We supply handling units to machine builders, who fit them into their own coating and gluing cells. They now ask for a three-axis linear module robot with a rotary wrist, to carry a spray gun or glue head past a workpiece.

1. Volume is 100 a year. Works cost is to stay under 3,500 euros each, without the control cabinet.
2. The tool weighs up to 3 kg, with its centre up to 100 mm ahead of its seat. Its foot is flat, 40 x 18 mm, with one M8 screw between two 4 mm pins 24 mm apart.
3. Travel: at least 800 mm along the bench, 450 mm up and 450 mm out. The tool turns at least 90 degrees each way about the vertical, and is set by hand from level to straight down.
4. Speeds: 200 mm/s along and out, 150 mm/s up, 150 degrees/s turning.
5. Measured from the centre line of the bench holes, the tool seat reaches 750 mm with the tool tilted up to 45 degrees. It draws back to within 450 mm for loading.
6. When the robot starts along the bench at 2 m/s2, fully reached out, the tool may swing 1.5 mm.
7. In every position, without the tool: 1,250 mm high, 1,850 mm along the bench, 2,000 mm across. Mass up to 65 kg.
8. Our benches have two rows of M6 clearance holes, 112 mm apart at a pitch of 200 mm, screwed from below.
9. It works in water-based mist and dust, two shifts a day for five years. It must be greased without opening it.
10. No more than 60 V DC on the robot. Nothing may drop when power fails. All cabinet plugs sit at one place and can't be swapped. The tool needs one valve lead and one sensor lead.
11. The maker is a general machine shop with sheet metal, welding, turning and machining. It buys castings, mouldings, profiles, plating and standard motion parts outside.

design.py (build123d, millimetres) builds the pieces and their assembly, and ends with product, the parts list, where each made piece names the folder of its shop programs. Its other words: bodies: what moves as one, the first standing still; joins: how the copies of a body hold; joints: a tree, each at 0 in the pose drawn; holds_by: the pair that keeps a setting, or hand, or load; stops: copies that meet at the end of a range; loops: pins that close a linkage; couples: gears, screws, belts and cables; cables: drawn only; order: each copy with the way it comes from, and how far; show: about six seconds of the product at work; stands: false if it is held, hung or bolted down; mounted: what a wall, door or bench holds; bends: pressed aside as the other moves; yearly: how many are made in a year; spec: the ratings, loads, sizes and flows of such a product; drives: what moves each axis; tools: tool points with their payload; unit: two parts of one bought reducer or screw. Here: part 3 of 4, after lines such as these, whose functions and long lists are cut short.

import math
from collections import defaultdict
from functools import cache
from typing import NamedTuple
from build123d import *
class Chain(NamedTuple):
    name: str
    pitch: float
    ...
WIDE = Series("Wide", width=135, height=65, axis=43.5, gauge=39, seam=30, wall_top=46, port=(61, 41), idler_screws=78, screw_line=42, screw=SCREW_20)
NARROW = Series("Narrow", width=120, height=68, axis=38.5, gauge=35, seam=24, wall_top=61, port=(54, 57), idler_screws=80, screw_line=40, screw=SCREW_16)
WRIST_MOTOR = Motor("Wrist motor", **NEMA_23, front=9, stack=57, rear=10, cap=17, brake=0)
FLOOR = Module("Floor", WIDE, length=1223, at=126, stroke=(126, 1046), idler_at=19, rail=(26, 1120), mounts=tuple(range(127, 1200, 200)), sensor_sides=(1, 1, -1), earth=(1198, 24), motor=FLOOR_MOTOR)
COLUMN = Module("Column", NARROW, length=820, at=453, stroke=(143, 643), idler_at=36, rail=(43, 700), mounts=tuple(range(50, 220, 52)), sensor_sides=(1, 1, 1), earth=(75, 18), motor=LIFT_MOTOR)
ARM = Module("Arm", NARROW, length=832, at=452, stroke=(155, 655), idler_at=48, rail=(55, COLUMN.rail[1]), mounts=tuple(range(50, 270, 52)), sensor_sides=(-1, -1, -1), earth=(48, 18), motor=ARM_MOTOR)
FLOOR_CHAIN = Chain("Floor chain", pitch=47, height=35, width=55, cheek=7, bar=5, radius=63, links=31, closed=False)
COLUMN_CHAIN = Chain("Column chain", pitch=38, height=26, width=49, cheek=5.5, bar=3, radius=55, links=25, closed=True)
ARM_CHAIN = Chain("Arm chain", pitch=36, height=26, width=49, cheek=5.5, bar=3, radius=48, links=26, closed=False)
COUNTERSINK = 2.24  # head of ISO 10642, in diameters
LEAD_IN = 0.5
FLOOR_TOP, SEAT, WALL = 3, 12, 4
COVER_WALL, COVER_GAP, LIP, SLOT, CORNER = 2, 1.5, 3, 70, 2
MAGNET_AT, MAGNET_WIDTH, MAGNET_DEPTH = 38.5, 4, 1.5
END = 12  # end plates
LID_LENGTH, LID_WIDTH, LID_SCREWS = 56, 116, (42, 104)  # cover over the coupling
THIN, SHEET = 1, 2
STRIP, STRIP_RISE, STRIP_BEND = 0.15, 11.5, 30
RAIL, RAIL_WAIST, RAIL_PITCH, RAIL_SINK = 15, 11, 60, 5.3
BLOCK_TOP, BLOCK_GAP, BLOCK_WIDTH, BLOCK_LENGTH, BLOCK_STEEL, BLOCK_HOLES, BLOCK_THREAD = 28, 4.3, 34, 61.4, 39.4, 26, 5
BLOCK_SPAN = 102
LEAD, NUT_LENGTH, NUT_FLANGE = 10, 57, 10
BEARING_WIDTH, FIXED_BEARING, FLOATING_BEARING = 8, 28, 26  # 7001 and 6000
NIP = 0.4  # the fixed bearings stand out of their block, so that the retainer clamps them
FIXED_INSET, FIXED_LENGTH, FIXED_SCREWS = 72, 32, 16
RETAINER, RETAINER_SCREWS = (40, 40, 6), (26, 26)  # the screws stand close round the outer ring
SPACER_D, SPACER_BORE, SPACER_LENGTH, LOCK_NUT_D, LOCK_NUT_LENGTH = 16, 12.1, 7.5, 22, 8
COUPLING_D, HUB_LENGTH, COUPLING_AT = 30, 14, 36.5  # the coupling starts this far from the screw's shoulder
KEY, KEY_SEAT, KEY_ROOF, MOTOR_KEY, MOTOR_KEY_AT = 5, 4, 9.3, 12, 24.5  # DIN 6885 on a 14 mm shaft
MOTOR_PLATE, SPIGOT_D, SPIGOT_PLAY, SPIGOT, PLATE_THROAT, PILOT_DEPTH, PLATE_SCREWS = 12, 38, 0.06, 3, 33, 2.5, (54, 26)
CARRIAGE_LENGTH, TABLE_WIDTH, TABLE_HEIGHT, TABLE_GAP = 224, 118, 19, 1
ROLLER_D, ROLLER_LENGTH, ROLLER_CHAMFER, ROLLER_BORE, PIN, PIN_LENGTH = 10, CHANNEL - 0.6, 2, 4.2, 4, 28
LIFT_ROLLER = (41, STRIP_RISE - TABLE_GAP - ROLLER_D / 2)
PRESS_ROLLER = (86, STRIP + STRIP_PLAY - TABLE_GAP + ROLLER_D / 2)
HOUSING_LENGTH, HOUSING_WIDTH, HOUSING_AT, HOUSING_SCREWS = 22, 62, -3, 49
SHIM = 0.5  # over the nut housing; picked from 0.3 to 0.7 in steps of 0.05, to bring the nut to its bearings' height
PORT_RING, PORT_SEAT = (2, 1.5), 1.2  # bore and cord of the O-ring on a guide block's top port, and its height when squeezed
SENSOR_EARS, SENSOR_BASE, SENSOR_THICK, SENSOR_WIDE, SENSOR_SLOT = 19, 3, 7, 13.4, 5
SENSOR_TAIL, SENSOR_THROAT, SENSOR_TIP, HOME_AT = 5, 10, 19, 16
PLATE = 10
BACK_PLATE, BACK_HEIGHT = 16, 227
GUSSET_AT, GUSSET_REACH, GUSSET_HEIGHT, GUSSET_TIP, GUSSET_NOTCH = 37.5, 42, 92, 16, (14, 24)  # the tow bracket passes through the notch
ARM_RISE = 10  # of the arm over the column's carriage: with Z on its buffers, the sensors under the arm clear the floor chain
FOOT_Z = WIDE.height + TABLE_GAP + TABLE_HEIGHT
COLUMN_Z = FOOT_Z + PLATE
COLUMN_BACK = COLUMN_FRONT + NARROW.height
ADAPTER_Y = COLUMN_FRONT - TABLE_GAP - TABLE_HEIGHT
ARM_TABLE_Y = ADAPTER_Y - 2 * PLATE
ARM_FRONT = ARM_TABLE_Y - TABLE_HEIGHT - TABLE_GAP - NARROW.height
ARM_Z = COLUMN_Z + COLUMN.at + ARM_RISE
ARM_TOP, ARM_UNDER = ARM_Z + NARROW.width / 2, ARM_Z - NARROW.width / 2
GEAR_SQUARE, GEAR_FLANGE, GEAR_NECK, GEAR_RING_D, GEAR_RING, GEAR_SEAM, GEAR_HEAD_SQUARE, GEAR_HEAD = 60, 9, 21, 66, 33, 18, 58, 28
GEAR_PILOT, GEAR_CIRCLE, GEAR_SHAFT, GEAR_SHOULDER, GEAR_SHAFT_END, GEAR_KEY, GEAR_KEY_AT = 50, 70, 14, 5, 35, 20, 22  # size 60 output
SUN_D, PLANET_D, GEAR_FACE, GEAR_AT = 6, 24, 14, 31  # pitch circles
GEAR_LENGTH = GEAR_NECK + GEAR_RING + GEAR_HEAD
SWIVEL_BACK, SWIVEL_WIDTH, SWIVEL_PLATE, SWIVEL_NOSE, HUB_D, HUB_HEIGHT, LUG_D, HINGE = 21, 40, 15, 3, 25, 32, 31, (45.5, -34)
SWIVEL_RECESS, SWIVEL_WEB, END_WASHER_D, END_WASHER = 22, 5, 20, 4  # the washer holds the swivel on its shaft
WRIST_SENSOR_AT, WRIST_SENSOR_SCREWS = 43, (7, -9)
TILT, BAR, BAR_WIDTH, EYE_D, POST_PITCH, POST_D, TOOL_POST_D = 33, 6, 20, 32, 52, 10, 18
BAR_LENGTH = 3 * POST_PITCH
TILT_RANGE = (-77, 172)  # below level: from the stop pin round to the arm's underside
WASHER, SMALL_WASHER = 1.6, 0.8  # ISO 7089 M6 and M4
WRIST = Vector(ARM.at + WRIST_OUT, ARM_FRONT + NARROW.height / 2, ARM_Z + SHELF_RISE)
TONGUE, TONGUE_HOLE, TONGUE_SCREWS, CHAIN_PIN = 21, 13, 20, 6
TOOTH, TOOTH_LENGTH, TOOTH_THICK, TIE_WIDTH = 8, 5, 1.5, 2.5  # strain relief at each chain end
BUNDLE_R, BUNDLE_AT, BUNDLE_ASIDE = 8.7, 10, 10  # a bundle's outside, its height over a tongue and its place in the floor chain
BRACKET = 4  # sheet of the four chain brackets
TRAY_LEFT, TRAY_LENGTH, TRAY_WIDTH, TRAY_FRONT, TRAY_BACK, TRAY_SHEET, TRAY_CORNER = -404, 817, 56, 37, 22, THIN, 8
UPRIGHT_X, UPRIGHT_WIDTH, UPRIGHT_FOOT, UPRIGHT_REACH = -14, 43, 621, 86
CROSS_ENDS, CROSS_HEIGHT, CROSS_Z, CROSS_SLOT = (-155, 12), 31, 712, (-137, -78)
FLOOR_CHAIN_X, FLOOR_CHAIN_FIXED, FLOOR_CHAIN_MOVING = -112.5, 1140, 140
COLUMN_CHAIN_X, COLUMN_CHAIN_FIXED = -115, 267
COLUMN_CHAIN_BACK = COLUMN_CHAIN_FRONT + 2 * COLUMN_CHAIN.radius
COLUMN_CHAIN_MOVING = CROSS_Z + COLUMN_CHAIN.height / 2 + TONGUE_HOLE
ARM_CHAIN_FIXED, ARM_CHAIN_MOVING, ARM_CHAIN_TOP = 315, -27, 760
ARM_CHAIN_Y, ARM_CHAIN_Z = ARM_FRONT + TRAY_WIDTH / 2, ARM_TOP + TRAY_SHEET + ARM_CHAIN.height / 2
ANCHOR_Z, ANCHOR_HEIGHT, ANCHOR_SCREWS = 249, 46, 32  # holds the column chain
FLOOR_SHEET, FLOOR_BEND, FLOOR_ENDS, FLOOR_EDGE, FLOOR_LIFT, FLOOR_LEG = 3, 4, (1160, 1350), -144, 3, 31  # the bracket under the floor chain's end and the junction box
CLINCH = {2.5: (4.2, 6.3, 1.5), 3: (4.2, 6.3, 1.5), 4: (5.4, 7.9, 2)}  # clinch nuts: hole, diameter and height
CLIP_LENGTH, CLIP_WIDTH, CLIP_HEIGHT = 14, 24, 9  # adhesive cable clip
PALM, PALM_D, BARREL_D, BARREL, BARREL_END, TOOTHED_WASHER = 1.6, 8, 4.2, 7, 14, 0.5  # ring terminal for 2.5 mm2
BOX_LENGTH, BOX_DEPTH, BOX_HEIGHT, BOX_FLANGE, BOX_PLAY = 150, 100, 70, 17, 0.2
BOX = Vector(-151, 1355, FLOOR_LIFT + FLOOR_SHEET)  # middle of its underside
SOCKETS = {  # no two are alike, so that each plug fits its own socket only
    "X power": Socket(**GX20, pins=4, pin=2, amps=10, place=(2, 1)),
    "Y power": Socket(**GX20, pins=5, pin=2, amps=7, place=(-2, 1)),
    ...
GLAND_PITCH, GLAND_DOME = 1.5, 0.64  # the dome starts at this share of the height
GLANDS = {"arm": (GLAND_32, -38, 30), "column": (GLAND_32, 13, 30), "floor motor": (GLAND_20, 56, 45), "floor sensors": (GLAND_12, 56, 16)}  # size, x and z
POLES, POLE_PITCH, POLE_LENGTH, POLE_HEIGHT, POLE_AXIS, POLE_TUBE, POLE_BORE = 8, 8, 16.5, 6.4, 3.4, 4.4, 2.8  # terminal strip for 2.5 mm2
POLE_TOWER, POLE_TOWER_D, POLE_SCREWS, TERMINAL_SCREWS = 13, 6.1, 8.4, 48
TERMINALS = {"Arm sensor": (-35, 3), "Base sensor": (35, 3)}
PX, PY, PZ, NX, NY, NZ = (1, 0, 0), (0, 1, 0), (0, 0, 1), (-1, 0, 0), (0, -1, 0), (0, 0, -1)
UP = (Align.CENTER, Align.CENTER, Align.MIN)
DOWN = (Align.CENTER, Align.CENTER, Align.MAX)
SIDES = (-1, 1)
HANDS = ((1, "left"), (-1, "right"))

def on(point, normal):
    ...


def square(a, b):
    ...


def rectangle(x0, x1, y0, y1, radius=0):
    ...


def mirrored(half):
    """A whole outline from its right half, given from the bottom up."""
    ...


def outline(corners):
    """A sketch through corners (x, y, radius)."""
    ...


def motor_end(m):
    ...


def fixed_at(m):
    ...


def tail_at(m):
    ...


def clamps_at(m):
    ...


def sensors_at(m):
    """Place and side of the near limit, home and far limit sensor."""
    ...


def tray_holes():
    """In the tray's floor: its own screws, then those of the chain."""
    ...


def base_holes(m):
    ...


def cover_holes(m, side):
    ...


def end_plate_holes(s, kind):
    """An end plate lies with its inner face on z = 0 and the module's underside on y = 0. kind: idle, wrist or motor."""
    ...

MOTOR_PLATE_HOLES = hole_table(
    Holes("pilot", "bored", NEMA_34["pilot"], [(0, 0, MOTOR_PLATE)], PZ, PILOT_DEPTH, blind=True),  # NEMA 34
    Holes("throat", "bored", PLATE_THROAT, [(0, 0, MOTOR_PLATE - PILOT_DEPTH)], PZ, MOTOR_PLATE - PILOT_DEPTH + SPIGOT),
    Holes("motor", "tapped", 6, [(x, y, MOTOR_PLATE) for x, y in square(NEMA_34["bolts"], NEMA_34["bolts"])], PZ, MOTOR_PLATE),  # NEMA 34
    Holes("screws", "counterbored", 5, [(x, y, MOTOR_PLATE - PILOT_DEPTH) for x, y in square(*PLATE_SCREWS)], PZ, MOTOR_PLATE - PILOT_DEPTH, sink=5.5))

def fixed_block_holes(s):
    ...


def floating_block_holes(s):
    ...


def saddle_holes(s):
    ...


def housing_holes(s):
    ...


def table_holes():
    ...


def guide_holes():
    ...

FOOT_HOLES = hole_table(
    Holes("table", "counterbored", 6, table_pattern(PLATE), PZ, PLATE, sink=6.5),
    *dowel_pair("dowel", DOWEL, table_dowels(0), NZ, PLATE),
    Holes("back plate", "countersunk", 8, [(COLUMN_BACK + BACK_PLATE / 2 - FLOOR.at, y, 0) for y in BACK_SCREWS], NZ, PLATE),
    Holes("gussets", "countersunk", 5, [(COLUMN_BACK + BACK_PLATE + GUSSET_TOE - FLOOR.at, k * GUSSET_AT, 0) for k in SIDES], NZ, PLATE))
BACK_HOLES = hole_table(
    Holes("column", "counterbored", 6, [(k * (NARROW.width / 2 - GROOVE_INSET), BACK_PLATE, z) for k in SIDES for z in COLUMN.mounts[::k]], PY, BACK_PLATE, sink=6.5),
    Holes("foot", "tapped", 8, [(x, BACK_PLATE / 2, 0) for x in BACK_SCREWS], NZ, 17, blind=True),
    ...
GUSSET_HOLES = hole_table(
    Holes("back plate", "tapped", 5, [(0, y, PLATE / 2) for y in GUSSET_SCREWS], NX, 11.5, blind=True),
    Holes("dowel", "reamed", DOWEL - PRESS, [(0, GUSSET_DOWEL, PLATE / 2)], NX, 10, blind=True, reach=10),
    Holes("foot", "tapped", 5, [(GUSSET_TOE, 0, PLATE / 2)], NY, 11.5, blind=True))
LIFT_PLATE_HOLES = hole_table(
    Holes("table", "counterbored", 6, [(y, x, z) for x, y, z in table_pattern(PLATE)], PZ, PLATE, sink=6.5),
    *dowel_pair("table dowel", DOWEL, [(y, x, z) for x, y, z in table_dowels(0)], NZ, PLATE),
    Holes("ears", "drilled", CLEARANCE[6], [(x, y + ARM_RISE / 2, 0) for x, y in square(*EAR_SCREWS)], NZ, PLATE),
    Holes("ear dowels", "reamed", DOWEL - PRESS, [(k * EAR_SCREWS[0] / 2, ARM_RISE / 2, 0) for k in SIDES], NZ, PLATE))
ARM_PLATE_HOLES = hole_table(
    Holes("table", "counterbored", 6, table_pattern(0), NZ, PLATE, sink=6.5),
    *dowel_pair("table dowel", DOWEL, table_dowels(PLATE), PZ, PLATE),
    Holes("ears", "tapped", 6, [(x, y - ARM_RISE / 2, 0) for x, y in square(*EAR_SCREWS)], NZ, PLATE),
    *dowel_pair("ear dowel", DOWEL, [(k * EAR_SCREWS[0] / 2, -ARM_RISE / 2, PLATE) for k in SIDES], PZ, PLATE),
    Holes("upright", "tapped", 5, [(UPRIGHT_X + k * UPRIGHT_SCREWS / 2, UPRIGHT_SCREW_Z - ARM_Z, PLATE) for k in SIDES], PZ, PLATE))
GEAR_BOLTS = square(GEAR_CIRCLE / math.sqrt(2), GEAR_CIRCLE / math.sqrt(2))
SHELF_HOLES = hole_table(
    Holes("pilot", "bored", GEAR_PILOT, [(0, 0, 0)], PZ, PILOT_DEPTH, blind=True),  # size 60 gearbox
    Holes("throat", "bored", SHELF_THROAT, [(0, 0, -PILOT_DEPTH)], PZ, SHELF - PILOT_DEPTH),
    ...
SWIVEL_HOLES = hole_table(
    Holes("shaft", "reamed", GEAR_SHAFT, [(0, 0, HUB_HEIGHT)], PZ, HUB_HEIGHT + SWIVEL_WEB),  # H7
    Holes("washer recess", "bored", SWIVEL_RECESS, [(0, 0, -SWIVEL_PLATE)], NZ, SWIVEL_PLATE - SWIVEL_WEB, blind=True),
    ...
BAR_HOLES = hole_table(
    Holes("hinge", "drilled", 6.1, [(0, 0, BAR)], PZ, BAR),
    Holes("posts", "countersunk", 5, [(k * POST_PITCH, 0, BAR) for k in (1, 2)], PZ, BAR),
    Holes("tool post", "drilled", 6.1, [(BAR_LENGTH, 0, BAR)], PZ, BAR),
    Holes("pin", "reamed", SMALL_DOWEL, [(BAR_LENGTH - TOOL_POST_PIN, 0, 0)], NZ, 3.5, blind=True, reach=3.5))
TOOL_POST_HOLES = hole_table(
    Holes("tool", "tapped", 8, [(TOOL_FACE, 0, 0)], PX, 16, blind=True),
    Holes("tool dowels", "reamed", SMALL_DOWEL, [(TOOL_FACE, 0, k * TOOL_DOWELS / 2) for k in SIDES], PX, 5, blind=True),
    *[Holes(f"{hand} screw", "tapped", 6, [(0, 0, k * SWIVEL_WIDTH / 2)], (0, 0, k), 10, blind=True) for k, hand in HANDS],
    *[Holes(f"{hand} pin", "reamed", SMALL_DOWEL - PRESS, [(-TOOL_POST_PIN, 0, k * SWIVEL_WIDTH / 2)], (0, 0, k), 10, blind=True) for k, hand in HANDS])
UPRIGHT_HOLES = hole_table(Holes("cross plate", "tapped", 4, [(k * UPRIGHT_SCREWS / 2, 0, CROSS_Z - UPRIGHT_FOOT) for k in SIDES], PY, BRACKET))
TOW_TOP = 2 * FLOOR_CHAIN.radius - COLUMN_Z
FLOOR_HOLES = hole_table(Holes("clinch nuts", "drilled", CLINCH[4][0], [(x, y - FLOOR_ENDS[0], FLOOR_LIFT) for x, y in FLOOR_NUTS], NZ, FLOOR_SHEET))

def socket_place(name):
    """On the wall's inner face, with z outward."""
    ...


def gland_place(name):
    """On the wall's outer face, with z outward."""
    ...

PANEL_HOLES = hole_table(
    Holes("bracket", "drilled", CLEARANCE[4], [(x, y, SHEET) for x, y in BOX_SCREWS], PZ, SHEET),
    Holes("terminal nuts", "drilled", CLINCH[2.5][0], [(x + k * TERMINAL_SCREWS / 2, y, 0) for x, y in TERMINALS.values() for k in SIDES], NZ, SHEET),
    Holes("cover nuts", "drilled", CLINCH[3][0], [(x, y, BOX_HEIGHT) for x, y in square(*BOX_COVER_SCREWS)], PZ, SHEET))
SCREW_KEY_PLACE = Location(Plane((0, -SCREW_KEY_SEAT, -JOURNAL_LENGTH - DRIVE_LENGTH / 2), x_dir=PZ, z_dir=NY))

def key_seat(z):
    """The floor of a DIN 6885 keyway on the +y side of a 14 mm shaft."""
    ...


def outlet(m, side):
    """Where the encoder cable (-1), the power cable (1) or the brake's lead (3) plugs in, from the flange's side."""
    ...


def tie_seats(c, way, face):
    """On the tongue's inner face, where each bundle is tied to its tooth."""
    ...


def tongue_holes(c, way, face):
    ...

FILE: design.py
@cache
def make_gland(g):  # body, seal and dome nut
    with BuildPart() as gland:
        Cylinder(0.48 * g.flats, g.height, align=UP)
        fillet(gland.edges().sort_by(Axis.Z)[-1], g.flats / 5)
        Cylinder(g.thread / 2, g.length, align=DOWN)
        chamfer(gland.edges().sort_by(Axis.Z)[0], LEAD_IN)
        with BuildSketch():
            RegularPolygon(g.flats / 2, 6, major_radius=False)
        extrude(amount=GLAND_DOME * g.height)
        with BuildSketch(Plane.XY.offset(g.height / 4)):
            Circle(g.flats)
            Circle(g.thread / 2, mode=Mode.SUBTRACT)
        extrude(amount=1, mode=Mode.SUBTRACT)
        Hole(g.bore / 2)
    return gland.part


def make_gland_nut(g):
    return make_nut(g.thread, g.nut, g.nut_height)


@cache
def make_terminal_housing():
    with BuildPart() as housing:
        Box((POLES - 1) * POLE_PITCH, 5, 2.5, align=UP)
        with GridLocations(POLE_PITCH, 1, POLES, 1):
            Box(POLE_PITCH - 1, POLE_LENGTH, POLE_HEIGHT, align=UP)
        with GridLocations(POLE_PITCH, POLE_SCREWS, POLES, 2):
            Cylinder(POLE_TOWER_D / 2, POLE_TOWER, align=UP)
            with Locations((0, 0, POLE_AXIS)):
                Cylinder(POLE_TOWER_D / 2 - 1, POLE_TOWER, align=UP, mode=Mode.SUBTRACT)
        with GridLocations(POLE_PITCH, 1, POLES, 1), Locations(on((0, 0, POLE_AXIS), PY)):
            Hole(POLE_TUBE / 2 + 0.03, POLE_LENGTH)
        with GridLocations(POLE_PITCH, 1, POLES - 1, 1):
            Hole(2.7 / 2)
    return housing.part


@cache
def make_terminal_poles():  # brass tubes with their clamp screws
    with BuildPart() as poles:
        with Locations((0, 0, POLE_AXIS)), GridLocations(POLE_PITCH, POLE_SCREWS, POLES, 2):
            Cylinder(1.25, POLE_HEIGHT, align=UP)
            with Locations((0, 0, POLE_HEIGHT)):
                Cylinder(1.9, 1.7, align=UP)
        with GridLocations(POLE_PITCH, 1, POLES, 1), Locations(on((0, 0, POLE_AXIS), PY)):
            Cylinder(POLE_TUBE / 2, POLE_LENGTH - 4)
            Hole(POLE_BORE / 2, POLE_LENGTH)
    return poles.part


@cache
def make_magnet_strip(m):
    with BuildPart() as strip:
        Box(m.length, MAGNET_WIDTH - 1, MAGNET_DEPTH, align=(Align.MIN, Align.CENTER, Align.MAX))
    return strip.part


@cache
def make_cable_clip():
    with BuildPart() as clip:
        with BuildSketch(Plane.YZ):
            add(outline(rectangle(-CLIP_WIDTH / 2, CLIP_WIDTH / 2, 0, CLIP_HEIGHT, 1)))
            add(outline(rectangle(1.2 - CLIP_WIDTH / 2, CLIP_WIDTH / 2 - 1.2, 1, CLIP_HEIGHT - 1.4)), mode=Mode.SUBTRACT)
        extrude(amount=CLIP_LENGTH / 2, both=True)
    return clip.part


@cache
def make_cable_tie():  # drawn tight round a tooth and its bundle
    inside = outline(mirrored([(TOOTH / 2, -TOOTH_THICK, 0), (TOOTH / 2, 0, 0), (BUNDLE_R, BUNDLE_AT / 2, 6), (BUNDLE_R, BUNDLE_AT + BUNDLE_R, 8)]))
    with BuildPart() as tie:
        with BuildSketch(Plane.YZ):
            add(inside)
            offset(amount=1)
            add(inside, mode=Mode.SUBTRACT)
        extrude(amount=TIE_WIDTH / 2, both=True)
        with Locations((0, 0, BUNDLE_AT + BUNDLE_R)):  # head
            Box(4.5, 4.5, 3.5, align=UP)
    return tie.part


@cache
def make_ring_terminal():
    mouth = Plane.YZ.offset(BARREL_END)
    with BuildPart() as terminal:
        Cylinder(PALM_D / 2, PALM, align=UP)
        with BuildSketch():
            Polygon((0, -PALM_D / 2), (BARREL_END - BARREL, -1), (BARREL_END - BARREL, 1), (0, PALM_D / 2), align=None)
        extrude(amount=PALM)
        Hole(4.3 / 2)
        with BuildSketch(mouth), Locations((0, BARREL_D / 2)):
            Circle(BARREL_D / 2)
        extrude(amount=-BARREL - 1)
        with BuildSketch(mouth), Locations((0, BARREL_D / 2)):
            Circle((BARREL_D - PALM) / 2)
        extrude(amount=-BARREL, mode=Mode.SUBTRACT)
    return terminal.part


def make_lead_sleeve():
    with BuildPart() as sleeve:
        Cylinder(3.5, 14)
        Hole(1.6)
    return sleeve.part


# Bought: fasteners

def screw_shape(head, d, length, key, socket):
    """A screw from its head's outline, which runs from the shank to the top."""
    top = head[-1][1]
    with BuildPart() as screw:
        with BuildSketch(Plane.XZ):
            add(outline([(0, -length, 0), (0.38 * d, -length, 0), (d / 2, 0.12 * d - length, 0), *head, (0, top, 0)]))
        revolve(axis=Axis.Z)
        with BuildSketch(Plane.XY.offset(top)):
            RegularPolygon(key / 2, 6, major_radius=False)
        extrude(amount=-socket, mode=Mode.SUBTRACT)
    return screw.part


@cache
def make_cap_screw(d, length):  # ISO 4762
    r = (1.5 * d + 1) / 2
    return screw_shape([(d / 2, 0, 0), (r, 0, 0), (r, 0.9 * d, 0), (0.9 * r, d, 0)], d, length, {3: 2.5, 4: 3, 5: 4, 6: 5}[d], 0.55 * d)


SMALL_KEY = {2.5: 1.5, 3: 2, 4: 2.5, 5: 3, 6: 4, 8: 5}


@cache
def make_countersunk_screw(d, length):  # ISO 10642
    return screw_shape([(d / 2, (1 - COUNTERSINK) * d / 2, 0), (COUNTERSINK * d / 2, 0, 0)], d, length, SMALL_KEY[d], 0.44 * d)


@cache
def make_button_screw(d, length):  # ISO 7380
    r, high = {2.5: 4.7, 3: 5.7, 4: 7.6, 5: 9.5, 6: 10.5}[d] / 2, 0.55 * d
    return screw_shape([(d / 2, 0, 0), (r, 0, 0), (r, 0.15 * high, 0), (0.8 * r, 0.75 * high, 0.6 * r), (0.45 * r, high, 0)], d, length, SMALL_KEY[d], 0.6 * high)


@cache
def make_set_screw(d, length):  # ISO 4026
    return screw_shape([(d / 2, 0, 0)], d, length, d / 2, d / 2)


@cache
def make_nut(d, flats, high, collar=0):
    with BuildPart() as nut:
        with BuildSketch():
            RegularPolygon(flats / 2, 6, major_radius=False)
        extrude(amount=high)
        if collar:
            Cylinder(0.45 * flats, high + collar, align=UP)
        Hole(d / 2)
    return nut.part


@cache
def make_washer(bore, d, thick):
    with BuildPart() as washer:
        Cylinder(d / 2, thick, align=UP)
        Hole(bore / 2)
    return washer.part


@cache
def make_toothed_washer():  # DIN 6798 A for M4, pressed flat
    with BuildPart() as washer:
        add(make_washer(4.3, PALM_D, TOOTHED_WASHER))
        with PolarLocations(PALM_D / 2, 11):
            Box(2, 0.4, TOOTHED_WASHER, align=UP, mode=Mode.SUBTRACT)
    return washer.part


@cache
def make_clinch_nut(d):
    hole, across, high = CLINCH[d]
    with BuildPart() as nut:
        Cylinder(across / 2, high, align=UP)
        Cylinder(hole / 2, 0.9, align=DOWN)
        Hole(d / 2)
    return nut.part


@cache
def make_grooved_pin():  # ISO 8745; the ridges beside its grooves bite deeper than drawn
    with BuildPart() as pin:
        add(make_dowel(PIN, PIN_LENGTH))
        with Locations((0, 0, PIN_LENGTH / 2)):
            Cylinder(PIN / 2 + 0.04, PIN_LENGTH / 2 - LEAD_IN, align=UP)
            with PolarLocations(PIN / 2, 3):
                Box(0.6, 0.6, PIN_LENGTH / 2, rotation=(0, 0, 45), align=UP, mode=Mode.SUBTRACT)
    return pin.part


@cache
def make_dowel(d, length):  # ISO 2338
    with BuildPart() as pin:
        Cylinder(d / 2, length, align=UP)
        chamfer(pin.edges().filter_by(GeomType.CIRCLE), d / 10)
    return pin.part


# Where each copy stands, what it moves with, and when it is fitted

PLACES, BODIES, JOINS, BENDS, STOPS = defaultdict(list), defaultdict(list, floor=[]), [], [], []
FRAMES = {
    FLOOR: Location(Plane((0, 0, 0), x_dir=PY, z_dir=PZ)),
    COLUMN: Location(Plane((0, COLUMN_BACK, COLUMN_Z), x_dir=PZ, z_dir=NY)),
    ARM: Location(Plane((ARM.at, ARM_FRONT, ARM_Z), x_dir=NX, z_dir=PY)),
}
GEARBOX = Location(Plane(WRIST, x_dir=PY, z_dir=NZ))
SWIVEL = Pos(WRIST) * Pos(0, 0, -GEAR_SHOULDER - HUB_HEIGHT)
TOOL_ARM = SWIVEL * Pos(HINGE[0], 0, HINGE[1]) * Rot(0, TILT, 0)


def spot(frame, point):
    return (frame * Pos(Vector(point))).position


def heading(frame, way):
    return spot(frame, way) - frame.position


def listed(vector):
    return [round(v, 5) for v in Vector(vector)]


def to_motor(x, z):
    """On a module's middle plane, with z toward the motor and y up."""
    return Location(Plane((x, 0, z), x_dir=PY, z_dir=PX))


def from_motor(x, z):
    return Location(Plane((x, 0, z), x_dir=PY, z_dir=NX))


def motor_seat(m):
    return from_motor(motor_end(m) + END + MOTOR_PLATE, m.series.axis)


class Bench:
    """A sub-assembly in its own coordinates, with the steps that build it."""

    def __init__(self, name, frame=Location()):
        self.name, self.frame, self.steps = name, frame, []

    def copy(self, piece, body, place):
        PLACES[piece].append(self.frame * place)
        name = f"{piece}-{len(PLACES[piece])}"
        BODIES[body].append(name)
        return name

    def step(self, names, way=None, travel=40, **how):
        self.steps.append({"put": names, **({"from": listed(heading(self.frame, way)), "travel": travel} if way else {}), **how})
        return names

    def put(self, piece, body, place, way=None, travel=40, **how):
        return self.step([self.copy(piece, body, place)], way, travel, **how)[0]

    def unit(self, parts, way=None, travel=40):
        return self.step([self.copy(*part) for part in parts], way, travel)

    def fasten(self, piece, body, holes, place=Location(), lift=0, travel=30):
        """One fastener for each of the holes of the piece at place, lifted by what it clamps there."""
        seats = [place * on(point, holes.normal) * Pos(0, 0, lift - holes.sink) for point in holes.points]
        return self.unit([(piece, body, seat) for seat in seats], tuple(heading(place, holes.normal)), travel)

    def pin(self, piece, body, holes, place, depth, host):
        pins = self.fasten(piece, body, holes, place, -depth)
        JOINS.extend([name, host, "press"] for name in pins)
        return pins

    def take(self, other, way, travel):
        self.steps.append({"group": other.name, "steps": other.steps})
        self.step(["@" + other.name], way, travel)


def fit_motor(bench, m, place, still, turning, way=None):
    fixed = ["stator", "front bell", "windings", "rear bell", "encoder board", "cap"] + ["brake coil"] * bool(m.brake)
    moving = ["brake disc"] * bool(m.brake) + ["rotor"]
    names = bench.unit([(f"{m.name} {part}", still, place) for part in fixed] + [(f"{m.name} {part}", turning, place) for part in moving], way)
    return [names[0], names[-1]]


def build_support(m, kind, body, place, holes):
    """A bearing block with its pair of buffers."""
    bench = Bench(f"{m.name} {kind} support", FRAMES[m])
    bench.put(f"{m.series.name} {kind} block", body, place)
    for point in holes.points:
        seat = place * on(point, holes.normal)
        bench.unit([("Buffer stud", body, seat), ("Buffer", body, seat)], tuple(heading(seat, PZ)))
    return bench


def build_spindle(m, still, carriage, turning):
    """Ball screw with its nut housing, fixed bearings and coupling hub."""
    s, bench = m.series, Bench(f"{m.name} spindle", FRAMES[m])
    nut_seat, block = to_motor(m.at + HOUSING_AT, s.axis), to_motor(fixed_at(m), 0)
    screw, nut = bench.unit([(f"{s.name} ball screw", turning, from_motor(fixed_at(m), s.axis)), (f"{s.name} ball nut", carriage, nut_seat)])
    bench.put(f"{s.name} nut housing", carriage, nut_seat, PX, motor_end(m) - m.at)
    bench.fasten(f"Cap screw M{s.screw.bolt}x20", carriage, housing_holes(s)["flange"], nut_seat, NUT_FLANGE)

    along = lambda x: to_motor(fixed_at(m) + x, s.axis)
    bench.take(build_support(m, "fixed", still, block, fixed_block_holes(s)["buffers"]), PX, 80)
    for x in (0, BEARING_WIDTH):
        inner, _ = bench.unit([("Fixed bearing inner ring", turning, along(x)), ("Fixed bearing outer ring", still, along(x))], PX, 60)
    bench.put("Bearing retainer", still, along(FIXED_LENGTH / 2), PX)
    bench.fasten("Cap screw M4x16", still, fixed_block_holes(s)["retainer"], block, NIP + RETAINER[2])
    bench.put("Bearing spacer", turning, along(2 * BEARING_WIDTH), PX)
    bench.put("Lock nut", turning, along(2 * BEARING_WIDTH + SPACER_LENGTH), PX)
    bench.put("Screw key", turning, from_motor(fixed_at(m), s.axis) * SCREW_KEY_PLACE, PZ)
    JOINS.append([bench.put("Coupling screw hub", turning, along(COUPLING_AT), PX), screw, "clamp"])
    bench.put("Coupling spider", turning, along(COUPLING_AT + HUB_LENGTH), PX)
    return bench, screw, nut


def fit_carriage(bench, m, carriage):
    """The saddle is screwed to blocks that already run on their rails. The nut housing is tightened last, with the carriage run up to the fixed block."""
    s = m.series
    saddle, table = Pos(m.at, 0, SEAT + BLOCK_TOP), Pos(m.at, 0, s.height + TABLE_GAP)
    bench.unit([("Port ring", carriage, saddle * Pos(x, y, -PORT_SEAT / 2)) for x, y, _ in saddle_holes(s)["grease outlets"].points], PZ)
    plugged = Bench(f"{m.name} saddle with plugs", bench.frame)
    plugged.put(f"{s.name} saddle", carriage, saddle)
    for _, hand in HANDS:
        plugged.fasten("Set screw M3x4", carriage, saddle_holes(s)[f"{hand} plugs"], saddle)
    bench.take(plugged, PZ, 50)
    bench.fasten("Cap screw M4x12", carriage, saddle_holes(s)["inner block screws"], saddle)
    bench.fasten("Cap screw M4x12", carriage, saddle_holes(s)["outer block screws"], saddle)
    bench.put("Nut shim", carriage, table * Pos(0, 0, -SHIM), PZ)
    name = bench.put("Table", carriage, table, PZ)
    bench.fasten("Countersunk screw M6x20", carriage, table_holes()["saddle"], table)
    bench.fasten("Cap screw M6x16", carriage, table_holes()["housing"], table)
    for holes in ("nut nipple", "left nipples", "right nipples"):
        bench.fasten("Grease nipple", carriage, table_holes()[holes], table)
    return name

def build_module(m, still, carriage, turning):
    """A whole linear module. Gives its bench, its motor's stator and rotor, and its screw and nut."""
    s, frame = m.series, FRAMES[m]
    bench, table = Bench(f"{m.name} module", frame), Pos(m.at, 0, s.height + TABLE_GAP)
    bench.put(f"{m.name} base", still, Location())
    bench.unit([(f"{s.name} rail", still, Pos(m.rail[0], k * s.gauge, SEAT)) for k in SIDES], PZ, 60)
    bench.fasten("Cap screw M4x16", still, base_holes(m)["rails"], lift=RAIL - RAIL_SINK)
    bench.unit([(f"{s.name} guide block", carriage, Pos(m.at + x, y, SEAT) * Rot(0, 0, 180 * (x > 0))) for x, y in square(BLOCK_SPAN, 2 * s.gauge)], PX, motor_end(m))
    spindle, screw, nut = build_spindle(m, still, carriage, turning)
    bench.take(spindle, PZ, 80)
    bench.fasten("Cap screw M5x25", still, fixed_block_holes(s)["screws"], to_motor(fixed_at(m), 0))

    bearing, block = to_motor(tail_at(m) - BEARING_WIDTH, s.axis), to_motor(m.idler_at, 0)
    inner, outer = bench.unit([("Floating bearing inner ring", turning, bearing), ("Floating bearing outer ring", still, bearing)], NX, 60)
    circlip = bench.put("Circlip", turning, bearing * Pos(0, 0, -1), NX, 60)
    JOINS.extend([[inner, screw, "press"], [circlip, screw, "snap"]])
    bench.take(build_support(m, "floating", still, block, floating_block_holes(s)["buffers"]), NX, 80)
    table_name = fit_carriage(bench, m, carriage)

    idle, kind = Location(Plane((END, 0, 0), x_dir=NY, z_dir=NX)), "wrist" if m == ARM else "idle"
    if m == ARM:
        end = Bench("Wrist bracket", frame)
        end.pin("Dowel 4x12", still, end_plate_holes(s, kind)["shelf dowels"], idle, 6, end.put("Arm end plate", still, idle))
        end.put("Wrist shelf", still, frame.inverse() * Pos(WRIST), NX)
        end.fasten("Cap screw M6x20", still, end_plate_holes(s, kind)["shelf"], idle)
        bench.take(end, NX, 40)
    else:
        bench.put(f"{m.name} end plate", still, idle, NX)
    bench.fasten("Cap screw M4x16", still, end_plate_holes(s, kind)["screws"], idle)
    bench.fasten("Cap screw M5x25", still, floating_block_holes(s)["screws"], block)
    for side, hand in HANDS:
        cover = Bench(f"{m.name} {hand} side", frame)
        name = cover.put(f"{m.name} {hand} cover", still, Location())
        JOINS.append([cover.put(f"{m.name} magnet strip", still, Pos(END, side * MAGNET_AT, s.height), PZ), name, "glue"])
        bench.take(cover, (0, side, 0), 40)
        bench.fasten("Countersunk screw M3x6", still, cover_holes(m, side)["screws"])

    drive_end, plate = to_motor(motor_end(m), 0), to_motor(motor_end(m) + END, s.axis)
    bench.pin("Dowel 4x12", still, base_holes(m)["dowels"], Location(), 7, f"{m.name} base-1")
    bench.put(f"{s.name} drive end plate", still, drive_end, PX)
    bench.fasten("Cap screw M4x16", still, end_plate_holes(s, "motor")["screws"], drive_end)
    bench.put("Motor plate", still, plate, PX)
    bench.fasten("Cap screw M5x12", still, MOTOR_PLATE_HOLES["screws"], plate)
    drive = Bench(f"{m.name} drive", frame)
    motor = fit_motor(drive, m.motor, motor_seat(m), still, turning)
    drive.put("Motor key", turning, motor_seat(m) * key_seat(MOTOR_KEY_AT), NZ)
    hub = drive.put("Coupling motor hub", turning, from_motor(fixed_at(m) + COUPLING_AT + 3 * HUB_LENGTH, s.axis), NX)
    JOINS.append([hub, motor[1], "clamp"])
    bench.take(drive, PX, 60)
    bench.fasten("Cap screw M6x20", still, MOTOR_PLATE_HOLES["motor"], plate, m.motor.flange)

    rollers = [*bench.unit([("Strip roller", carriage, table * on((k * LIFT_ROLLER[0], 0, LIFT_ROLLER[1]), PY)) for k in SIDES], PZ)]
    for hand in ("left", "right"):
        rollers += bench.pin("Dowel 4x28", carriage, table_holes()[f"{hand} pins"], table, PIN_LENGTH, table_name)
    bench.put(f"{m.name} cover strip", still, Pos(0, 0, s.height), PZ)
    for turn in (0, 180):
        cap, place = Bench(f"{m.name} end cap {turn // 180 + 1}", frame), table * Rot(0, 0, turn)
        guide = cap.put("Strip guide", carriage, place)
        rollers.append(cap.put("Strip roller", carriage, place * on((PRESS_ROLLER[0], 0, PRESS_ROLLER[1]), PY), PZ))
        for hand in ("left", "right"):
            rollers += cap.pin("Grooved pin", carriage, guide_holes()[f"{hand} pin"], place, PIN_LENGTH, guide)
        cap.put("Guide cover", carriage, place, PZ)
        cap.fasten("Button screw M3x8", carriage, guide_holes()["nose"], place, THIN)
        bench.take(cap, PZ, 40)
        bench.fasten("Button screw M3x12", carriage, guide_holes()["screws"], place, THIN)
    BENDS.extend([f"{m.name} cover strip-1", name] for name in rollers)
    bench.unit([("Strip clamp", still, Pos(x, 0, s.height + STRIP)) for x in clamps_at(m)], PY, 100)
    bench.fasten("Button screw M4x10", still, fixed_block_holes(s)["strip clamp"], to_motor(fixed_at(m), 0), STRIP + SHEET)
    bench.fasten("Button screw M4x10", still, end_plate_holes(s, kind)["strip clamp"], idle, STRIP + SHEET)
    bench.put("Coupling cover", still, Pos(motor_end(m) - LID_LENGTH / 2, 0, s.height), PZ)
    for side in SIDES:
        bench.fasten("Button screw M4x6", still, cover_holes(m, side)["lid"], lift=THIN)

    for side in sorted(set(m.sensor_sides)):
        out = (0, side, 0)
        bench.unit([("Axis sensor", still, Location(Plane((x, side * s.width / 2, s.screw_line), x_dir=(-side, 0, 0), z_dir=out))) for x, k in sensors_at(m) if k == side], out)
        bench.fasten("Button screw M3x10", still, cover_holes(m, side)["sensors"], lift=SENSOR_BASE)
        place = table * Rot(0, 0, 90 - 90 * side)
        bench.put(f"{s.name} flag", carriage, place, PZ)
        bench.fasten("Button screw M3x6", carriage, table_holes()["left flag"], place, THIN)
    bench.pin("Dowel 6x16", carriage, table_holes()["load dowels"], table, 9, table_name)
    return bench, motor, [screw, nut]


def build_wrist(bench):
    """Gearbox, motor, swivel and tool arm, on the shelf at the arm's end."""
    planets = [GEARBOX * Rot(0, 0, a) * Pos((SUN_D + PLANET_D) / 2, 0, -GEAR_AT) for a in (0, 120, 240)]
    bench.unit([(f"Gearbox {part}", "arm", GEARBOX) for part in ("flange", "ring", "head")] + [("Gearbox carrier", "wrist", GEARBOX), ("Gearbox sun", "R rotor", GEARBOX)]
               + [("Gearbox planet", "wrist", place) for place in planets], PZ, 50)
    for side in SIDES:
        bench.unit([("Lock nut M5", "arm", Pos(WRIST) * Pos(x, y, GEAR_FLANGE) * Rot(0, 0, 30)) for x, y in GEAR_BOLTS if y * side > 0], (0, side, 0))
    bench.fasten("Cap screw M5x30", "arm", SHELF_HOLES["gearbox"], Pos(WRIST), travel=35)
    m, seat = WRIST_MOTOR, GEARBOX * Pos(0, 0, -GEAR_LENGTH)
    motor = fit_motor(bench, m, seat, "arm", "R rotor", PZ)
    JOINS.append(["Gearbox sun-1", motor[1], "clamp"])
    bench.unit([("Cap screw M4x12", "arm", seat * on((x, y, -m.flange), NZ)) for x, y in square(m.bolts, m.bolts)], PZ, 100)
    bench.put("Wrist flag", "arm", Pos(WRIST), PX, 60)
    bench.fasten("Button screw M3x6", "arm", SHELF_HOLES["flag"], Pos(WRIST), THIN)

    bench.put("Gearbox key", "wrist", GEARBOX * key_seat(GEAR_KEY_AT), path=[[5, 0, 0], [0, 0, -40]])
    swivel = Bench("Swivel with sensor", SWIVEL)
    stop, = swivel.pin("Dowel 6x16", "wrist", SWIVEL_HOLES["stop pin"], Location(), 10, swivel.put("Swivel", "wrist", Location()))
    swivel.put("Wrist sensor", "wrist", Pos(WRIST_SENSOR_AT, 0, 0), PZ)
    swivel.fasten("Button screw M3x8", "wrist", SWIVEL_HOLES["sensor"], lift=SENSOR_BASE)
    bench.take(swivel, NZ, 70)
    bench.put("End washer", "wrist", SWIVEL * on((0, 0, -SWIVEL_WEB), NZ), NZ)
    bench.put("Cap screw M5x20", "wrist", SWIVEL * on((0, 0, -SWIVEL_WEB - END_WASHER), NZ), NZ)

    tool, pinned, tip = Bench("Tool arm", TOOL_ARM), Bench("Tool post with pins", TOOL_ARM), Pos(BAR_LENGTH, 0, 0) * Rot(90, 0, 0)
    post = pinned.put("Tool post", "tool arm", tip)
    for _, hand in HANDS:
        pinned.pin("Dowel 4x12", "tool arm", TOOL_POST_HOLES[f"{hand} pin"], tip, 9, post)
    bars = [Location(Plane((0, k * SWIVEL_WIDTH / 2, 0), x_dir=PX, z_dir=(0, k, 0))) for k in SIDES]
    for side, bar in zip(SIDES, bars):
        tool.put("Tool bar", "tool arm", bar, (0, side, 0))
        if side < 0:
            tool.unit([("Spacer post", "tool arm", Pos(k * POST_PITCH, 0, 0) * Rot(90, 0, 0)) for k in (1, 2)], PY)
            tool.take(pinned, PY, 40)
        tool.fasten("Countersunk screw M5x16", "tool arm", BAR_HOLES["posts"], bar)
        tool.fasten("Washer M6", "tool arm", BAR_HOLES["tool post"], bar)
        tool.fasten("Button screw M6x16", "tool arm", BAR_HOLES["tool post"], bar, WASHER)
    bench.take(tool, NZ, 40)
    for bar in bars:
        bench.fasten("Washer M6", "tool arm", BAR_HOLES["hinge"], TOOL_ARM * bar)
    bench.fasten("Cap screw M6x65", "tool arm", BAR_HOLES["hinge"], TOOL_ARM * bars[0], WASHER, travel=70)
    bench.fasten("Lock nut M6", "tool arm", BAR_HOLES["hinge"], TOOL_ARM * bars[1], WASHER)
    STOPS.append({"joint": "tilt", "at": TILT_RANGE[0] - TILT, "between": ["Tool bar-2", stop]})
    return motor


class Run(NamedTuple):
    """A chain in place. In its frame it starts at the origin along x, and turns over to its last pin at (reach, rise)."""
    chain: Chain
    frame: Location
    reach: float
    rise: float
    axis: str
    gain: int  # change of reach for each millimetre of the axis
    bodies: tuple
    faces: tuple  # where the tongues lie on their brackets


FLOOR_RUN = Run(FLOOR_CHAIN, Location(Plane((FLOOR_CHAIN_X, FLOOR_CHAIN_FIXED, FLOOR_CHAIN.height / 2), x_dir=NY, z_dir=PZ)), FLOOR_CHAIN_FIXED - FLOOR_CHAIN_MOVING,
                2 * FLOOR_CHAIN.radius, "X", -1, ("floor", "column"), (FLOOR_LIFT + FLOOR_SHEET - FLOOR_CHAIN.height / 2, FLOOR_CHAIN.height / 2))
COLUMN_RUN = Run(COLUMN_CHAIN, Location(Plane((COLUMN_CHAIN_X, COLUMN_CHAIN_BACK, COLUMN_CHAIN_FIXED), x_dir=PZ, z_dir=NY)), COLUMN_CHAIN_MOVING - COLUMN_CHAIN_FIXED,
                 2 * COLUMN_CHAIN.radius, "Z", 1, ("column", "lift"), (-COLUMN_CHAIN.height / 2,) * 2)
ARM_RUN = Run(ARM_CHAIN, Location(Plane((ARM_CHAIN_FIXED, ARM_CHAIN_Y, ARM_CHAIN_Z), x_dir=NX, z_dir=PZ)), ARM_CHAIN_FIXED - ARM_CHAIN_MOVING,
              ARM_CHAIN_TOP - ARM_CHAIN_Z, "Y", 1, ("arm", "lift"), (-ARM_CHAIN.height / 2,) * 2)
RUNS = (FLOOR_RUN, COLUMN_RUN, ARM_RUN)


def chain_pins(run, travel=0):
    """The pins lie on a straight run, a bend at the chain's radius and a straight run back; the last link is level."""
    c, reach = run.chain, run.reach + run.gain * travel

    def walk(straight):
        dx, dz = reach + c.pitch - straight, run.rise - c.radius
        bend = math.atan2(dz, dx) + math.asin(c.radius / math.hypot(dx, dz))

        def point(s):
            a = min(max(s - straight, 0) / c.radius, bend)
            rest = s - straight - a * c.radius
            return straight + c.radius * math.sin(a) + rest * math.cos(a), c.radius * (1 - math.cos(a)) + rest * math.sin(a)

        s, pins = 0, [(0, 0)]
        for _ in range(c.links - 1):
            for _ in range(8):
                s += c.pitch - math.dist(point(s), pins[-1])
            pins.append(point(s))
        return pins

    straight = (c.links * c.pitch + reach - math.pi * c.radius) / 2
    for _ in range(10):
        straight += (reach + c.pitch - walk(straight)[-1][0]) / 2
    return walk(straight) + [(reach, run.rise)]


def chain_headings(run, travel=0):
    pins = chain_pins(run, travel)
    return [abs(math.degrees(math.atan2(b[1] - a[1], b[0] - a[0]))) for a, b in zip(pins, pins[1:])]


def chain_bends(run, travel=0):
    headings = chain_headings(run, travel)
    return [b - a for a, b in zip([0] + headings, headings)]


def link_places(run):
    return [run.frame * Pos(x, 0, z) * Rot(0, -a, 0) for (x, z), a in zip(chain_pins(run), chain_headings(run))]


def link_bodies(run):
    return [f"{run.axis} link {k + 1}" for k in range(run.chain.links)]


def build_chain(bench, run):
    c = run.chain
    ends = (("fixed", -1, run.frame), ("moving", 1, run.frame * Pos(run.reach, 0, run.rise) * Rot(0, 180, 0)))
    for (name, way, place), body, face in zip(ends, run.bodies, run.faces):
        holes = tongue_holes(c, way, face)
        bench.put(f"{c.name} {name} end", body, place, tuple(heading(place, holes.normal)))
        bolted, behind = body in ("column", "lift"), holes._replace(normal=tuple(-v for v in holes.normal))
        bench.fasten(f"Countersunk screw M4x{c.bar + BRACKET + 7 if bolted else 10}", body, holes, place, travel=17)
        if bolted:
            bench.fasten("Washer M4", body, behind, place, c.bar + BRACKET, travel=10)
            bench.fasten("Lock nut M4", body, behind, place, c.bar + BRACKET + SMALL_WASHER, travel=10)
    for body, place in zip(link_bodies(run), link_places(run)):
        bench.put(f"{c.name} link", body, place, in_place="opened")  # its cheeks are sprung over the pins of the link before
    for (name, way, place), body, face in zip(ends, run.bodies, run.faces):
        JOINS.extend([bench.put("Cable tie", body, place * seat, in_place="tied"), f"{c.name} {name} end-1", "tie"] for seat in tie_seats(c, way, face))


EARTHS = {FLOOR: ("floor", FLOOR_SHEET, (-25, -120)), COLUMN: ("column", 0, (45,)), ARM: ("arm", TRAY_SHEET, (0,))}  # body, sheet under the washer, ways of the terminals


def terminal_places(m):
    (x, z), (_, sheet, angles) = m.earth, EARTHS[m]
    seat = FRAMES[m] * Location(Plane((x, m.series.width / 2 + sheet + TOOTHED_WASHER, z), x_dir=PX, z_dir=PY))
    return [seat * Pos(0, 0, k * PALM) * Rot(0, 0, angle) for k, angle in enumerate(angles)]


def build_junction_box():
    """The box is fitted out on the bench; its cover goes on when the cables are in."""
    box, out_of_the_top = Bench("Junction box", Pos(BOX)), lambda y: [[0, y, 0], [0, 0, BOX_HEIGHT]]
    panel = box.put("Socket panel", "floor", Location())
    box.pin("Clinch nut M2.5", "floor", PANEL_HOLES["terminal nuts"], Location(), 0, panel)
    nuts = box.unit([("Clinch nut M3", "floor", on((x, y, z - SHEET), NZ)) for x, y, z in PANEL_HOLES["cover nuts"].points], NZ, 10)
    JOINS.extend([nut, panel, "press"] for nut in nuts)
    for name in SOCKETS:
        shell, insert, pins = box.step([box.copy(f"{name} socket {part}", "floor", socket_place(name)) for part in ("shell", "insert", "pins")], path=out_of_the_top(-35))
        JOINS.extend([[insert, shell, "press"], [pins, insert, "press"]])  # as sold, the insert is locked in its shell and the pins are moulded in
        box.put(f"{name} socket nut", "floor", socket_place(name), PY)
    for name, (g, _, _) in GLANDS.items():
        box.put(f"Gland M{g.thread}", "floor", gland_place(name), NY)
        box.put(f"Gland nut M{g.thread}", "floor", gland_place(name) * Pos(0, 0, -SHEET - g.nut_height), path=out_of_the_top(20))
    for x, y in TERMINALS.values():
        box.unit([(f"Terminal strip {part}", "floor", Pos(x, y, SHEET)) for part in ("housing", "poles")], PZ, BOX_HEIGHT)
    box.fasten("Button screw M2.5x10", "floor", PANEL_HOLES["terminal nuts"]._replace(normal=PZ), lift=SHEET + POLE_HEIGHT, travel=BOX_HEIGHT)
    return box


def build_robot():
    robot = Bench("Robot")
    floor, x_motor, x_screw = build_module(FLOOR, "floor", "column", "X screw")
    robot.steps += floor.steps

    foot, sole, back = Bench("Column stand"), FRAMES[FLOOR] * Pos(FLOOR.at, 0, FOOT_Z), Pos(0, COLUMN_BACK, COLUMN_Z)
    foot.put("Back plate", "column", back)
    for side, hand in HANDS:
        gusset, place = Bench(f"Gusset with dowel, {hand}"), back * Location(Plane((-side * GUSSET_AT - PLATE / 2, BACK_PLATE, 0), x_dir=PY, z_dir=PX))
        gusset.pin("Dowel 6x16", "column", GUSSET_HOLES["dowel"], place, 9, gusset.put("Gusset", "column", place))
        foot.take(gusset, PY, 30)
    foot.fasten("Cap screw M5x20", "column", BACK_HOLES["gussets"], back)
    foot.put("Column foot", "column", sole, NZ)
    foot.fasten("Countersunk screw M8x25", "column", FOOT_HOLES["back plate"], sole)
    foot.fasten("Countersunk screw M5x20", "column", FOOT_HOLES["gussets"], sole)
    robot.take(foot, PZ, 30)
    robot.fasten("Cap screw M6x16", "column", FOOT_HOLES["table"], sole)
    column, z_motor, z_screw = build_module(COLUMN, "column", "lift", "Z screw")
    robot.take(column, NY, 160)
    robot.fasten("Cap screw M6x20", "column", BACK_HOLES["column"], back)

    adapter = Location(Plane((0, ADAPTER_Y, ARM_Z - ARM_RISE), x_dir=PX, z_dir=NY))
    lift_plate = robot.put("Lift plate", "lift", adapter, NY)
    robot.fasten("Cap screw M6x16", "lift", LIFT_PLATE_HOLES["table"], adapter)
    robot.pin("Dowel 6x16", "lift", LIFT_PLATE_HOLES["ear dowels"], adapter, 16, lift_plate)
    module, y_motor, y_screw = build_module(ARM, "arm", "lift", "Y screw")
    arm, plate, upright = Bench("Arm"), adapter * Pos(0, ARM_RISE, PLATE), Pos(UPRIGHT_X, ARM_TABLE_Y, UPRIGHT_FOOT)
    arm.steps += module.steps
    arm.put("Arm plate", "lift", plate, PY)
    arm.fasten("Cap screw M6x16", "lift", ARM_PLATE_HOLES["table"], plate)
    arm.put("Upright bracket", "lift", upright, PZ)
    arm.fasten("Button screw M5x10", "lift", ARM_PLATE_HOLES["upright"], plate, BRACKET)
    arm.put("Cross plate", "lift", Location(Plane((0, ARM_TABLE_Y + BRACKET, CROSS_Z), x_dir=PX, z_dir=NY)), PY)
    arm.fasten("Button screw M4x8", "lift", UPRIGHT_HOLES["cross plate"], upright, BRACKET)
    robot.take(arm, NY, 60)
    robot.fasten("Cap screw M6x20", "lift", LIFT_PLATE_HOLES["ears"], adapter)
    r_motor = build_wrist(robot)

    tray = Pos(TRAY_LEFT, ARM_FRONT, ARM_TOP)
    robot.put("Chain tray", "arm", tray, PZ)
    robot.unit([("Button screw M4x8", "arm", tray * Pos(x, y, TRAY_SHEET)) for x, y in tray_holes()[:4]], PZ)
    robot.put("Tow bracket", "column", back * Pos(0, BACK_PLATE, 0), NX, 60)
    robot.fasten("Button screw M5x10", "column", BACK_HOLES["tow bracket"], back, BRACKET)
    robot.put("Anchor bracket", "column", Pos(0, COLUMN_BACK, ANCHOR_Z), NX)
    robot.fasten("Button screw M4x10", "column", BACK_HOLES["anchor bracket"], back, BRACKET)
    bracket = Bench("Floor bracket with clinch nuts", Pos(0, FLOOR_ENDS[0], 0))
    bracket.pin("Clinch nut M4", "floor", FLOOR_HOLES["clinch nuts"], Location(), 0, bracket.put("Floor bracket", "floor", Location()))
    robot.take(bracket, NX, 40)
    robot.fasten("Button screw M4x8", "floor", base_holes(FLOOR)["bracket"], FRAMES[FLOOR], FLOOR_SHEET)
    robot.take(build_junction_box(), PZ, 100)
    robot.fasten("Button screw M4x8", "floor", PANEL_HOLES["bracket"], Pos(BOX), travel=BOX_HEIGHT)
    for side, y in FLOOR_CLIPS:
        out = (side, 0, 0)
        JOINS.append([robot.put("Cable clip", "floor", Location(Plane((side * WIDE.width / 2, y, FLOOR_LOOM), x_dir=PY, z_dir=out)), out, 20), "Floor base-1", "glue"])
    for z in COLUMN_CLIPS:
        JOINS.append([robot.put("Cable clip", "column", Location(Plane((-NARROW.width / 2, COLUMN_LOOM, z), x_dir=PZ, z_dir=NX)), NX, 20), "Column base-1", "glue"])
    for x in ARM_CLIPS:
        JOINS.append([robot.put("Cable clip", "arm", Location(Plane((x, ARM_LOOM, ARM_UNDER), x_dir=PX, z_dir=NZ)), NZ, 20), "Arm right cover-1", "glue"])
    for m, (body, sheet, angles) in EARTHS.items():
        holes = base_holes(m)["earth"]
        robot.fasten("Toothed washer", body, holes, FRAMES[m], sheet)
        for place in terminal_places(m):
            robot.put("Ring terminal", body, place, tuple(heading(place, PZ)))
        robot.fasten("Button screw M4x12" if m == FLOOR else "Button screw M4x8", body, holes, FRAMES[m], sheet + TOOTHED_WASHER + len(angles) * PALM)
    for run in RUNS:
        build_chain(robot, run)
    robot.put("Lead sleeve", "arm", on(SLEEVE_AT, SLEEVE_WAY), in_place="threaded")
    robot.put("Socket cover", "floor", Pos(BOX), PZ, 100)
    robot.fasten("Button screw M3x6", "floor", PANEL_HOLES["cover nuts"], Pos(BOX), THIN)
    return robot.steps, dict(X=x_motor, Z=z_motor, Y=y_motor, R=r_motor), dict(X=x_screw, Z=z_screw, Y=y_screw)


# Cable routes. A station is a body, a point and a direction.
# The bundles in the chains, and their loops from chain to chain and to the wrist

LOOM_LIFT = 4.3  # from a module's face to the cables in their clips
FLOOR_LOOM, FLOOR_CLIPS = 17, [(-1, y) for y in range(330, 1200, 260)] + [(1, 1130), (1, 1215)]
COLUMN_LOOM, COLUMN_CLIPS = COLUMN_BACK - NARROW.seam / 2, (350, 520, 690)  # on the base alone
ARM_LOOM, ARM_CLIPS = ARM_FRONT + NARROW.seam + COVER_GAP + CLIP_WIDTH / 2, (-300, -100, 105, 210, 385)  # on the cover alone, between its screws
SLEEVE_AT, SLEEVE_WAY = Vector(-22, -36, 478), Vector(-1, 0, -1).normalized()
EARTH_LEAD = 3.6  # 2.5 mm2
LEAD_D, LEAD_PITCH, BEND = 3, 3.1, 3.5  # sensor leads; a cable's bend radius in diameters
BUNDLES = {  # the cables in each gland, in their order round its ring
    "arm": {"Y power": 6, "Y encoder": 5, **dict.fromkeys(("Y near", "Y home", "Y far", "tool valve", "tool sensor"), LEAD_D), "R power": 5, "R encoder": 5, "R home": LEAD_D},
    "column": {"Z power": 6, "Z encoder": 5, **dict.fromkeys(("Z near", "Z home", "Z far", "Z brake"), LEAD_D)},
    "floor motor": {"X power": 6, "X encoder": 5},
    "floor sensors": dict.fromkeys(("X near", "X home", "X far"), LEAD_D),
}
SENSORS = ("near", "home", "far")
POLE_NAMES = {
    "Arm sensor": ("Y near", "Y home", "Y far", "24 V", "0 V", "R home", "tool valve", "tool sensor"),
    "Base sensor": ("Z near", "Z home", "Z far", "24 V", "0 V", "X near", "X home", "X far"),
}
VALVE_TAIL = [(-23, -36, 416), (32, -10, 166), (98, -10, 63)]
SENSOR_LEAD_DROP, SENSOR_LEAD_END = 164, (224, -38, 322)
WRIST_BIGHT = [(-18, 0), (36, 0), (36, 46), (0, 46)]  # along and down: slack for the wrist's swing, behind the gearbox, where the raised tool arm can't reach
TOW_BUNDLE = COLUMN_Z + TOW_TOP + FLOOR_CHAIN.bar + BUNDLE_AT
SPEEDS = dict(X=200, Z=160, Y=200, R=180)


def route(body, corners, radius):
    """Stations along straight runs with a bend at each corner."""
    points = [Vector(p) for p in corners]
    ways = [(b - a).normalized() for a, b in zip(points, points[1:])]
    stations = [(body, points[0], ways[0])]
    for point, before, after in zip(points[1:], ways, ways[1:]):
        lead = radius * math.tan(math.radians(before.get_angle(after)) / 2)
        stations += [(body, point - before * lead, before), (body, point + after * lead, after)] if lead > 1 else [(body, point, (before + after).normalized())]
    return stations + [(body, points[-1], ways[-1])]


def through_chain(run, aside=0):
    return [(body, spot(place, (run.chain.pitch / 2, aside, 0)), heading(place, PX)) for body, place in zip(link_bodies(run), link_places(run))]


def ring_seat(bundle, name):
    """A cable's place in its bundle, against the gland's seal and the ties. The earth lead lies in the middle."""
    leads, bore = BUNDLES[bundle], GLANDS[bundle][0].bore
    if name not in leads:
        return Vector()
    shares, k = [d / (bore - d) for d in leads.values()], list(leads).index(name)
    return Vector((bore - leads[name]) / 2, 0, 0).rotate(Axis.Y, 360 * (sum(shares[:k]) + (shares[k] - shares[0]) / 2) / sum(shares))


def strand(trunk, aside):
    """One of the cables that follow a trunk side by side, without twist."""
    last, stations = trunk[0][2], []
    for body, point, way in trunk:
        if last.cross(way).length > 1e-6:
            aside = aside.rotate(Axis((0, 0, 0), last.cross(way)), last.get_angle(way))
        stations.append((body, point + aside, way))
        last = way
    return stations


def solder_cups(name):
    return spot(Pos(BOX) * socket_place(name), (0, 0, -SOCKETS[name].back - SOCKETS[name].cup))


def pole_mouth(strip, name, side):
    x, y = TERMINALS[strip]
    return BOX + Vector(x + (POLE_NAMES[strip].index(name) - (POLES - 1) / 2) * POLE_PITCH, y + side * POLE_LENGTH / 2, SHEET + POLE_AXIS)


def across_the_box(d, start, end):
    step = Vector(NY) * min(BEND * d, (start.Y - end.Y) / 3)
    return route("floor", [start, start + step, end - step, end], 3 * d)


def through_gland(bundle, beyond):
    """A gland's inner end, and a place outside it."""
    g, place = GLANDS[bundle][0], Pos(BOX) * gland_place(bundle)
    return [spot(place, (0, 0, -g.length)), spot(place, (0, 0, g.height + beyond))]


def cable(d, stations):
    apart = [b for a, b in zip(stations, stations[1:]) if (b[1] - a[1]).length > 1]
    return {"d": d, "finish": "black rubber", "through": [[body, listed(point), listed(way)] for body, point, way in stations[:1] + apart]}


def loom(bundle, name, trunk, body, corners, tail=(), lead=15):
    """A cable from its socket or terminal along the trunk, and from the trunk's end by the corners to what it serves."""
    d, middle = BUNDLES[bundle][name], strand(trunk, ring_seat(bundle, name))
    poles = [pole_mouth(strip, name, -1) for strip, names in POLE_NAMES.items() if name in names]
    source, (_, end, way) = poles[0] if poles else solder_cups(name.replace("brake", "power")), middle[-1]
    return cable(d, across_the_box(d, source, middle[0][1]) + middle + route(body, [end, end + way * lead, *corners], BEND * d) + list(tail))


def earth_lead(source, trunk, body, corners):
    """From the floor module's earth screw into the middle of a bundle, where that enters the floor chain."""
    middle = trunk[next(k for k, (owner, _, _) in enumerate(trunk) if owner != "floor") - 2:]
    mouth, (_, end, way) = middle[0][1], middle[-1]
    start = route("floor", [*source, (mouth.X, source[-1].Y, source[-1].Z), mouth + Vector(0, 20, 0), mouth], BEND * EARTH_LEAD)
    return cable(EARTH_LEAD, start + middle + route(body, [end, end + way * 15, *corners], BEND * EARTH_LEAD))


def earth_tail(m, k, length):
    return [spot(terminal_places(m)[k], (x, 0, BARREL_D / 2)) for x in (BARREL_END, BARREL_END + length)]


def sensor_lead(m, k):
    x, side = sensors_at(m)[k]
    return spot(FRAMES[m], (x, side * (m.series.width + SENSOR_WIDE) / 2, m.series.screw_line - SENSOR_TAIL))


def motor_lead(m, side):
    return spot(FRAMES[m] * motor_seat(m), outlet(m.motor, side))


def floor_trunk(bundle, aside):
    tie = tie_seats(FLOOR_CHAIN, -1, FLOOR_RUN.faces[0])[0].position
    before, tooth, tongue = [spot(FLOOR_RUN.frame, (tie.X + x, aside, tie.Z + BUNDLE_AT)) for x in (-TONGUE, 0, TONGUE)]
    return route("floor", [*through_gland(bundle, 18), before, tooth], 26) + [("floor", tongue, Vector(NY))] + through_chain(FLOOR_RUN, aside)


def under_arm(lane, *places, layer=0):
    return [(x, ARM_LOOM + lane, ARM_UNDER - LOOM_LIFT - layer * LEAD_PITCH / 2) for x in places]


def to_arm_sensor(k, clear):
    """Under the motors' cables from x = clear, and into the sensor's plug."""
    plug = sensor_lead(ARM, k)
    return [*[(x, plug.Y - 11 - k * LEAD_PITCH, ARM_UNDER - CLIP_HEIGHT) for x in (clear, plug.X)], plug]
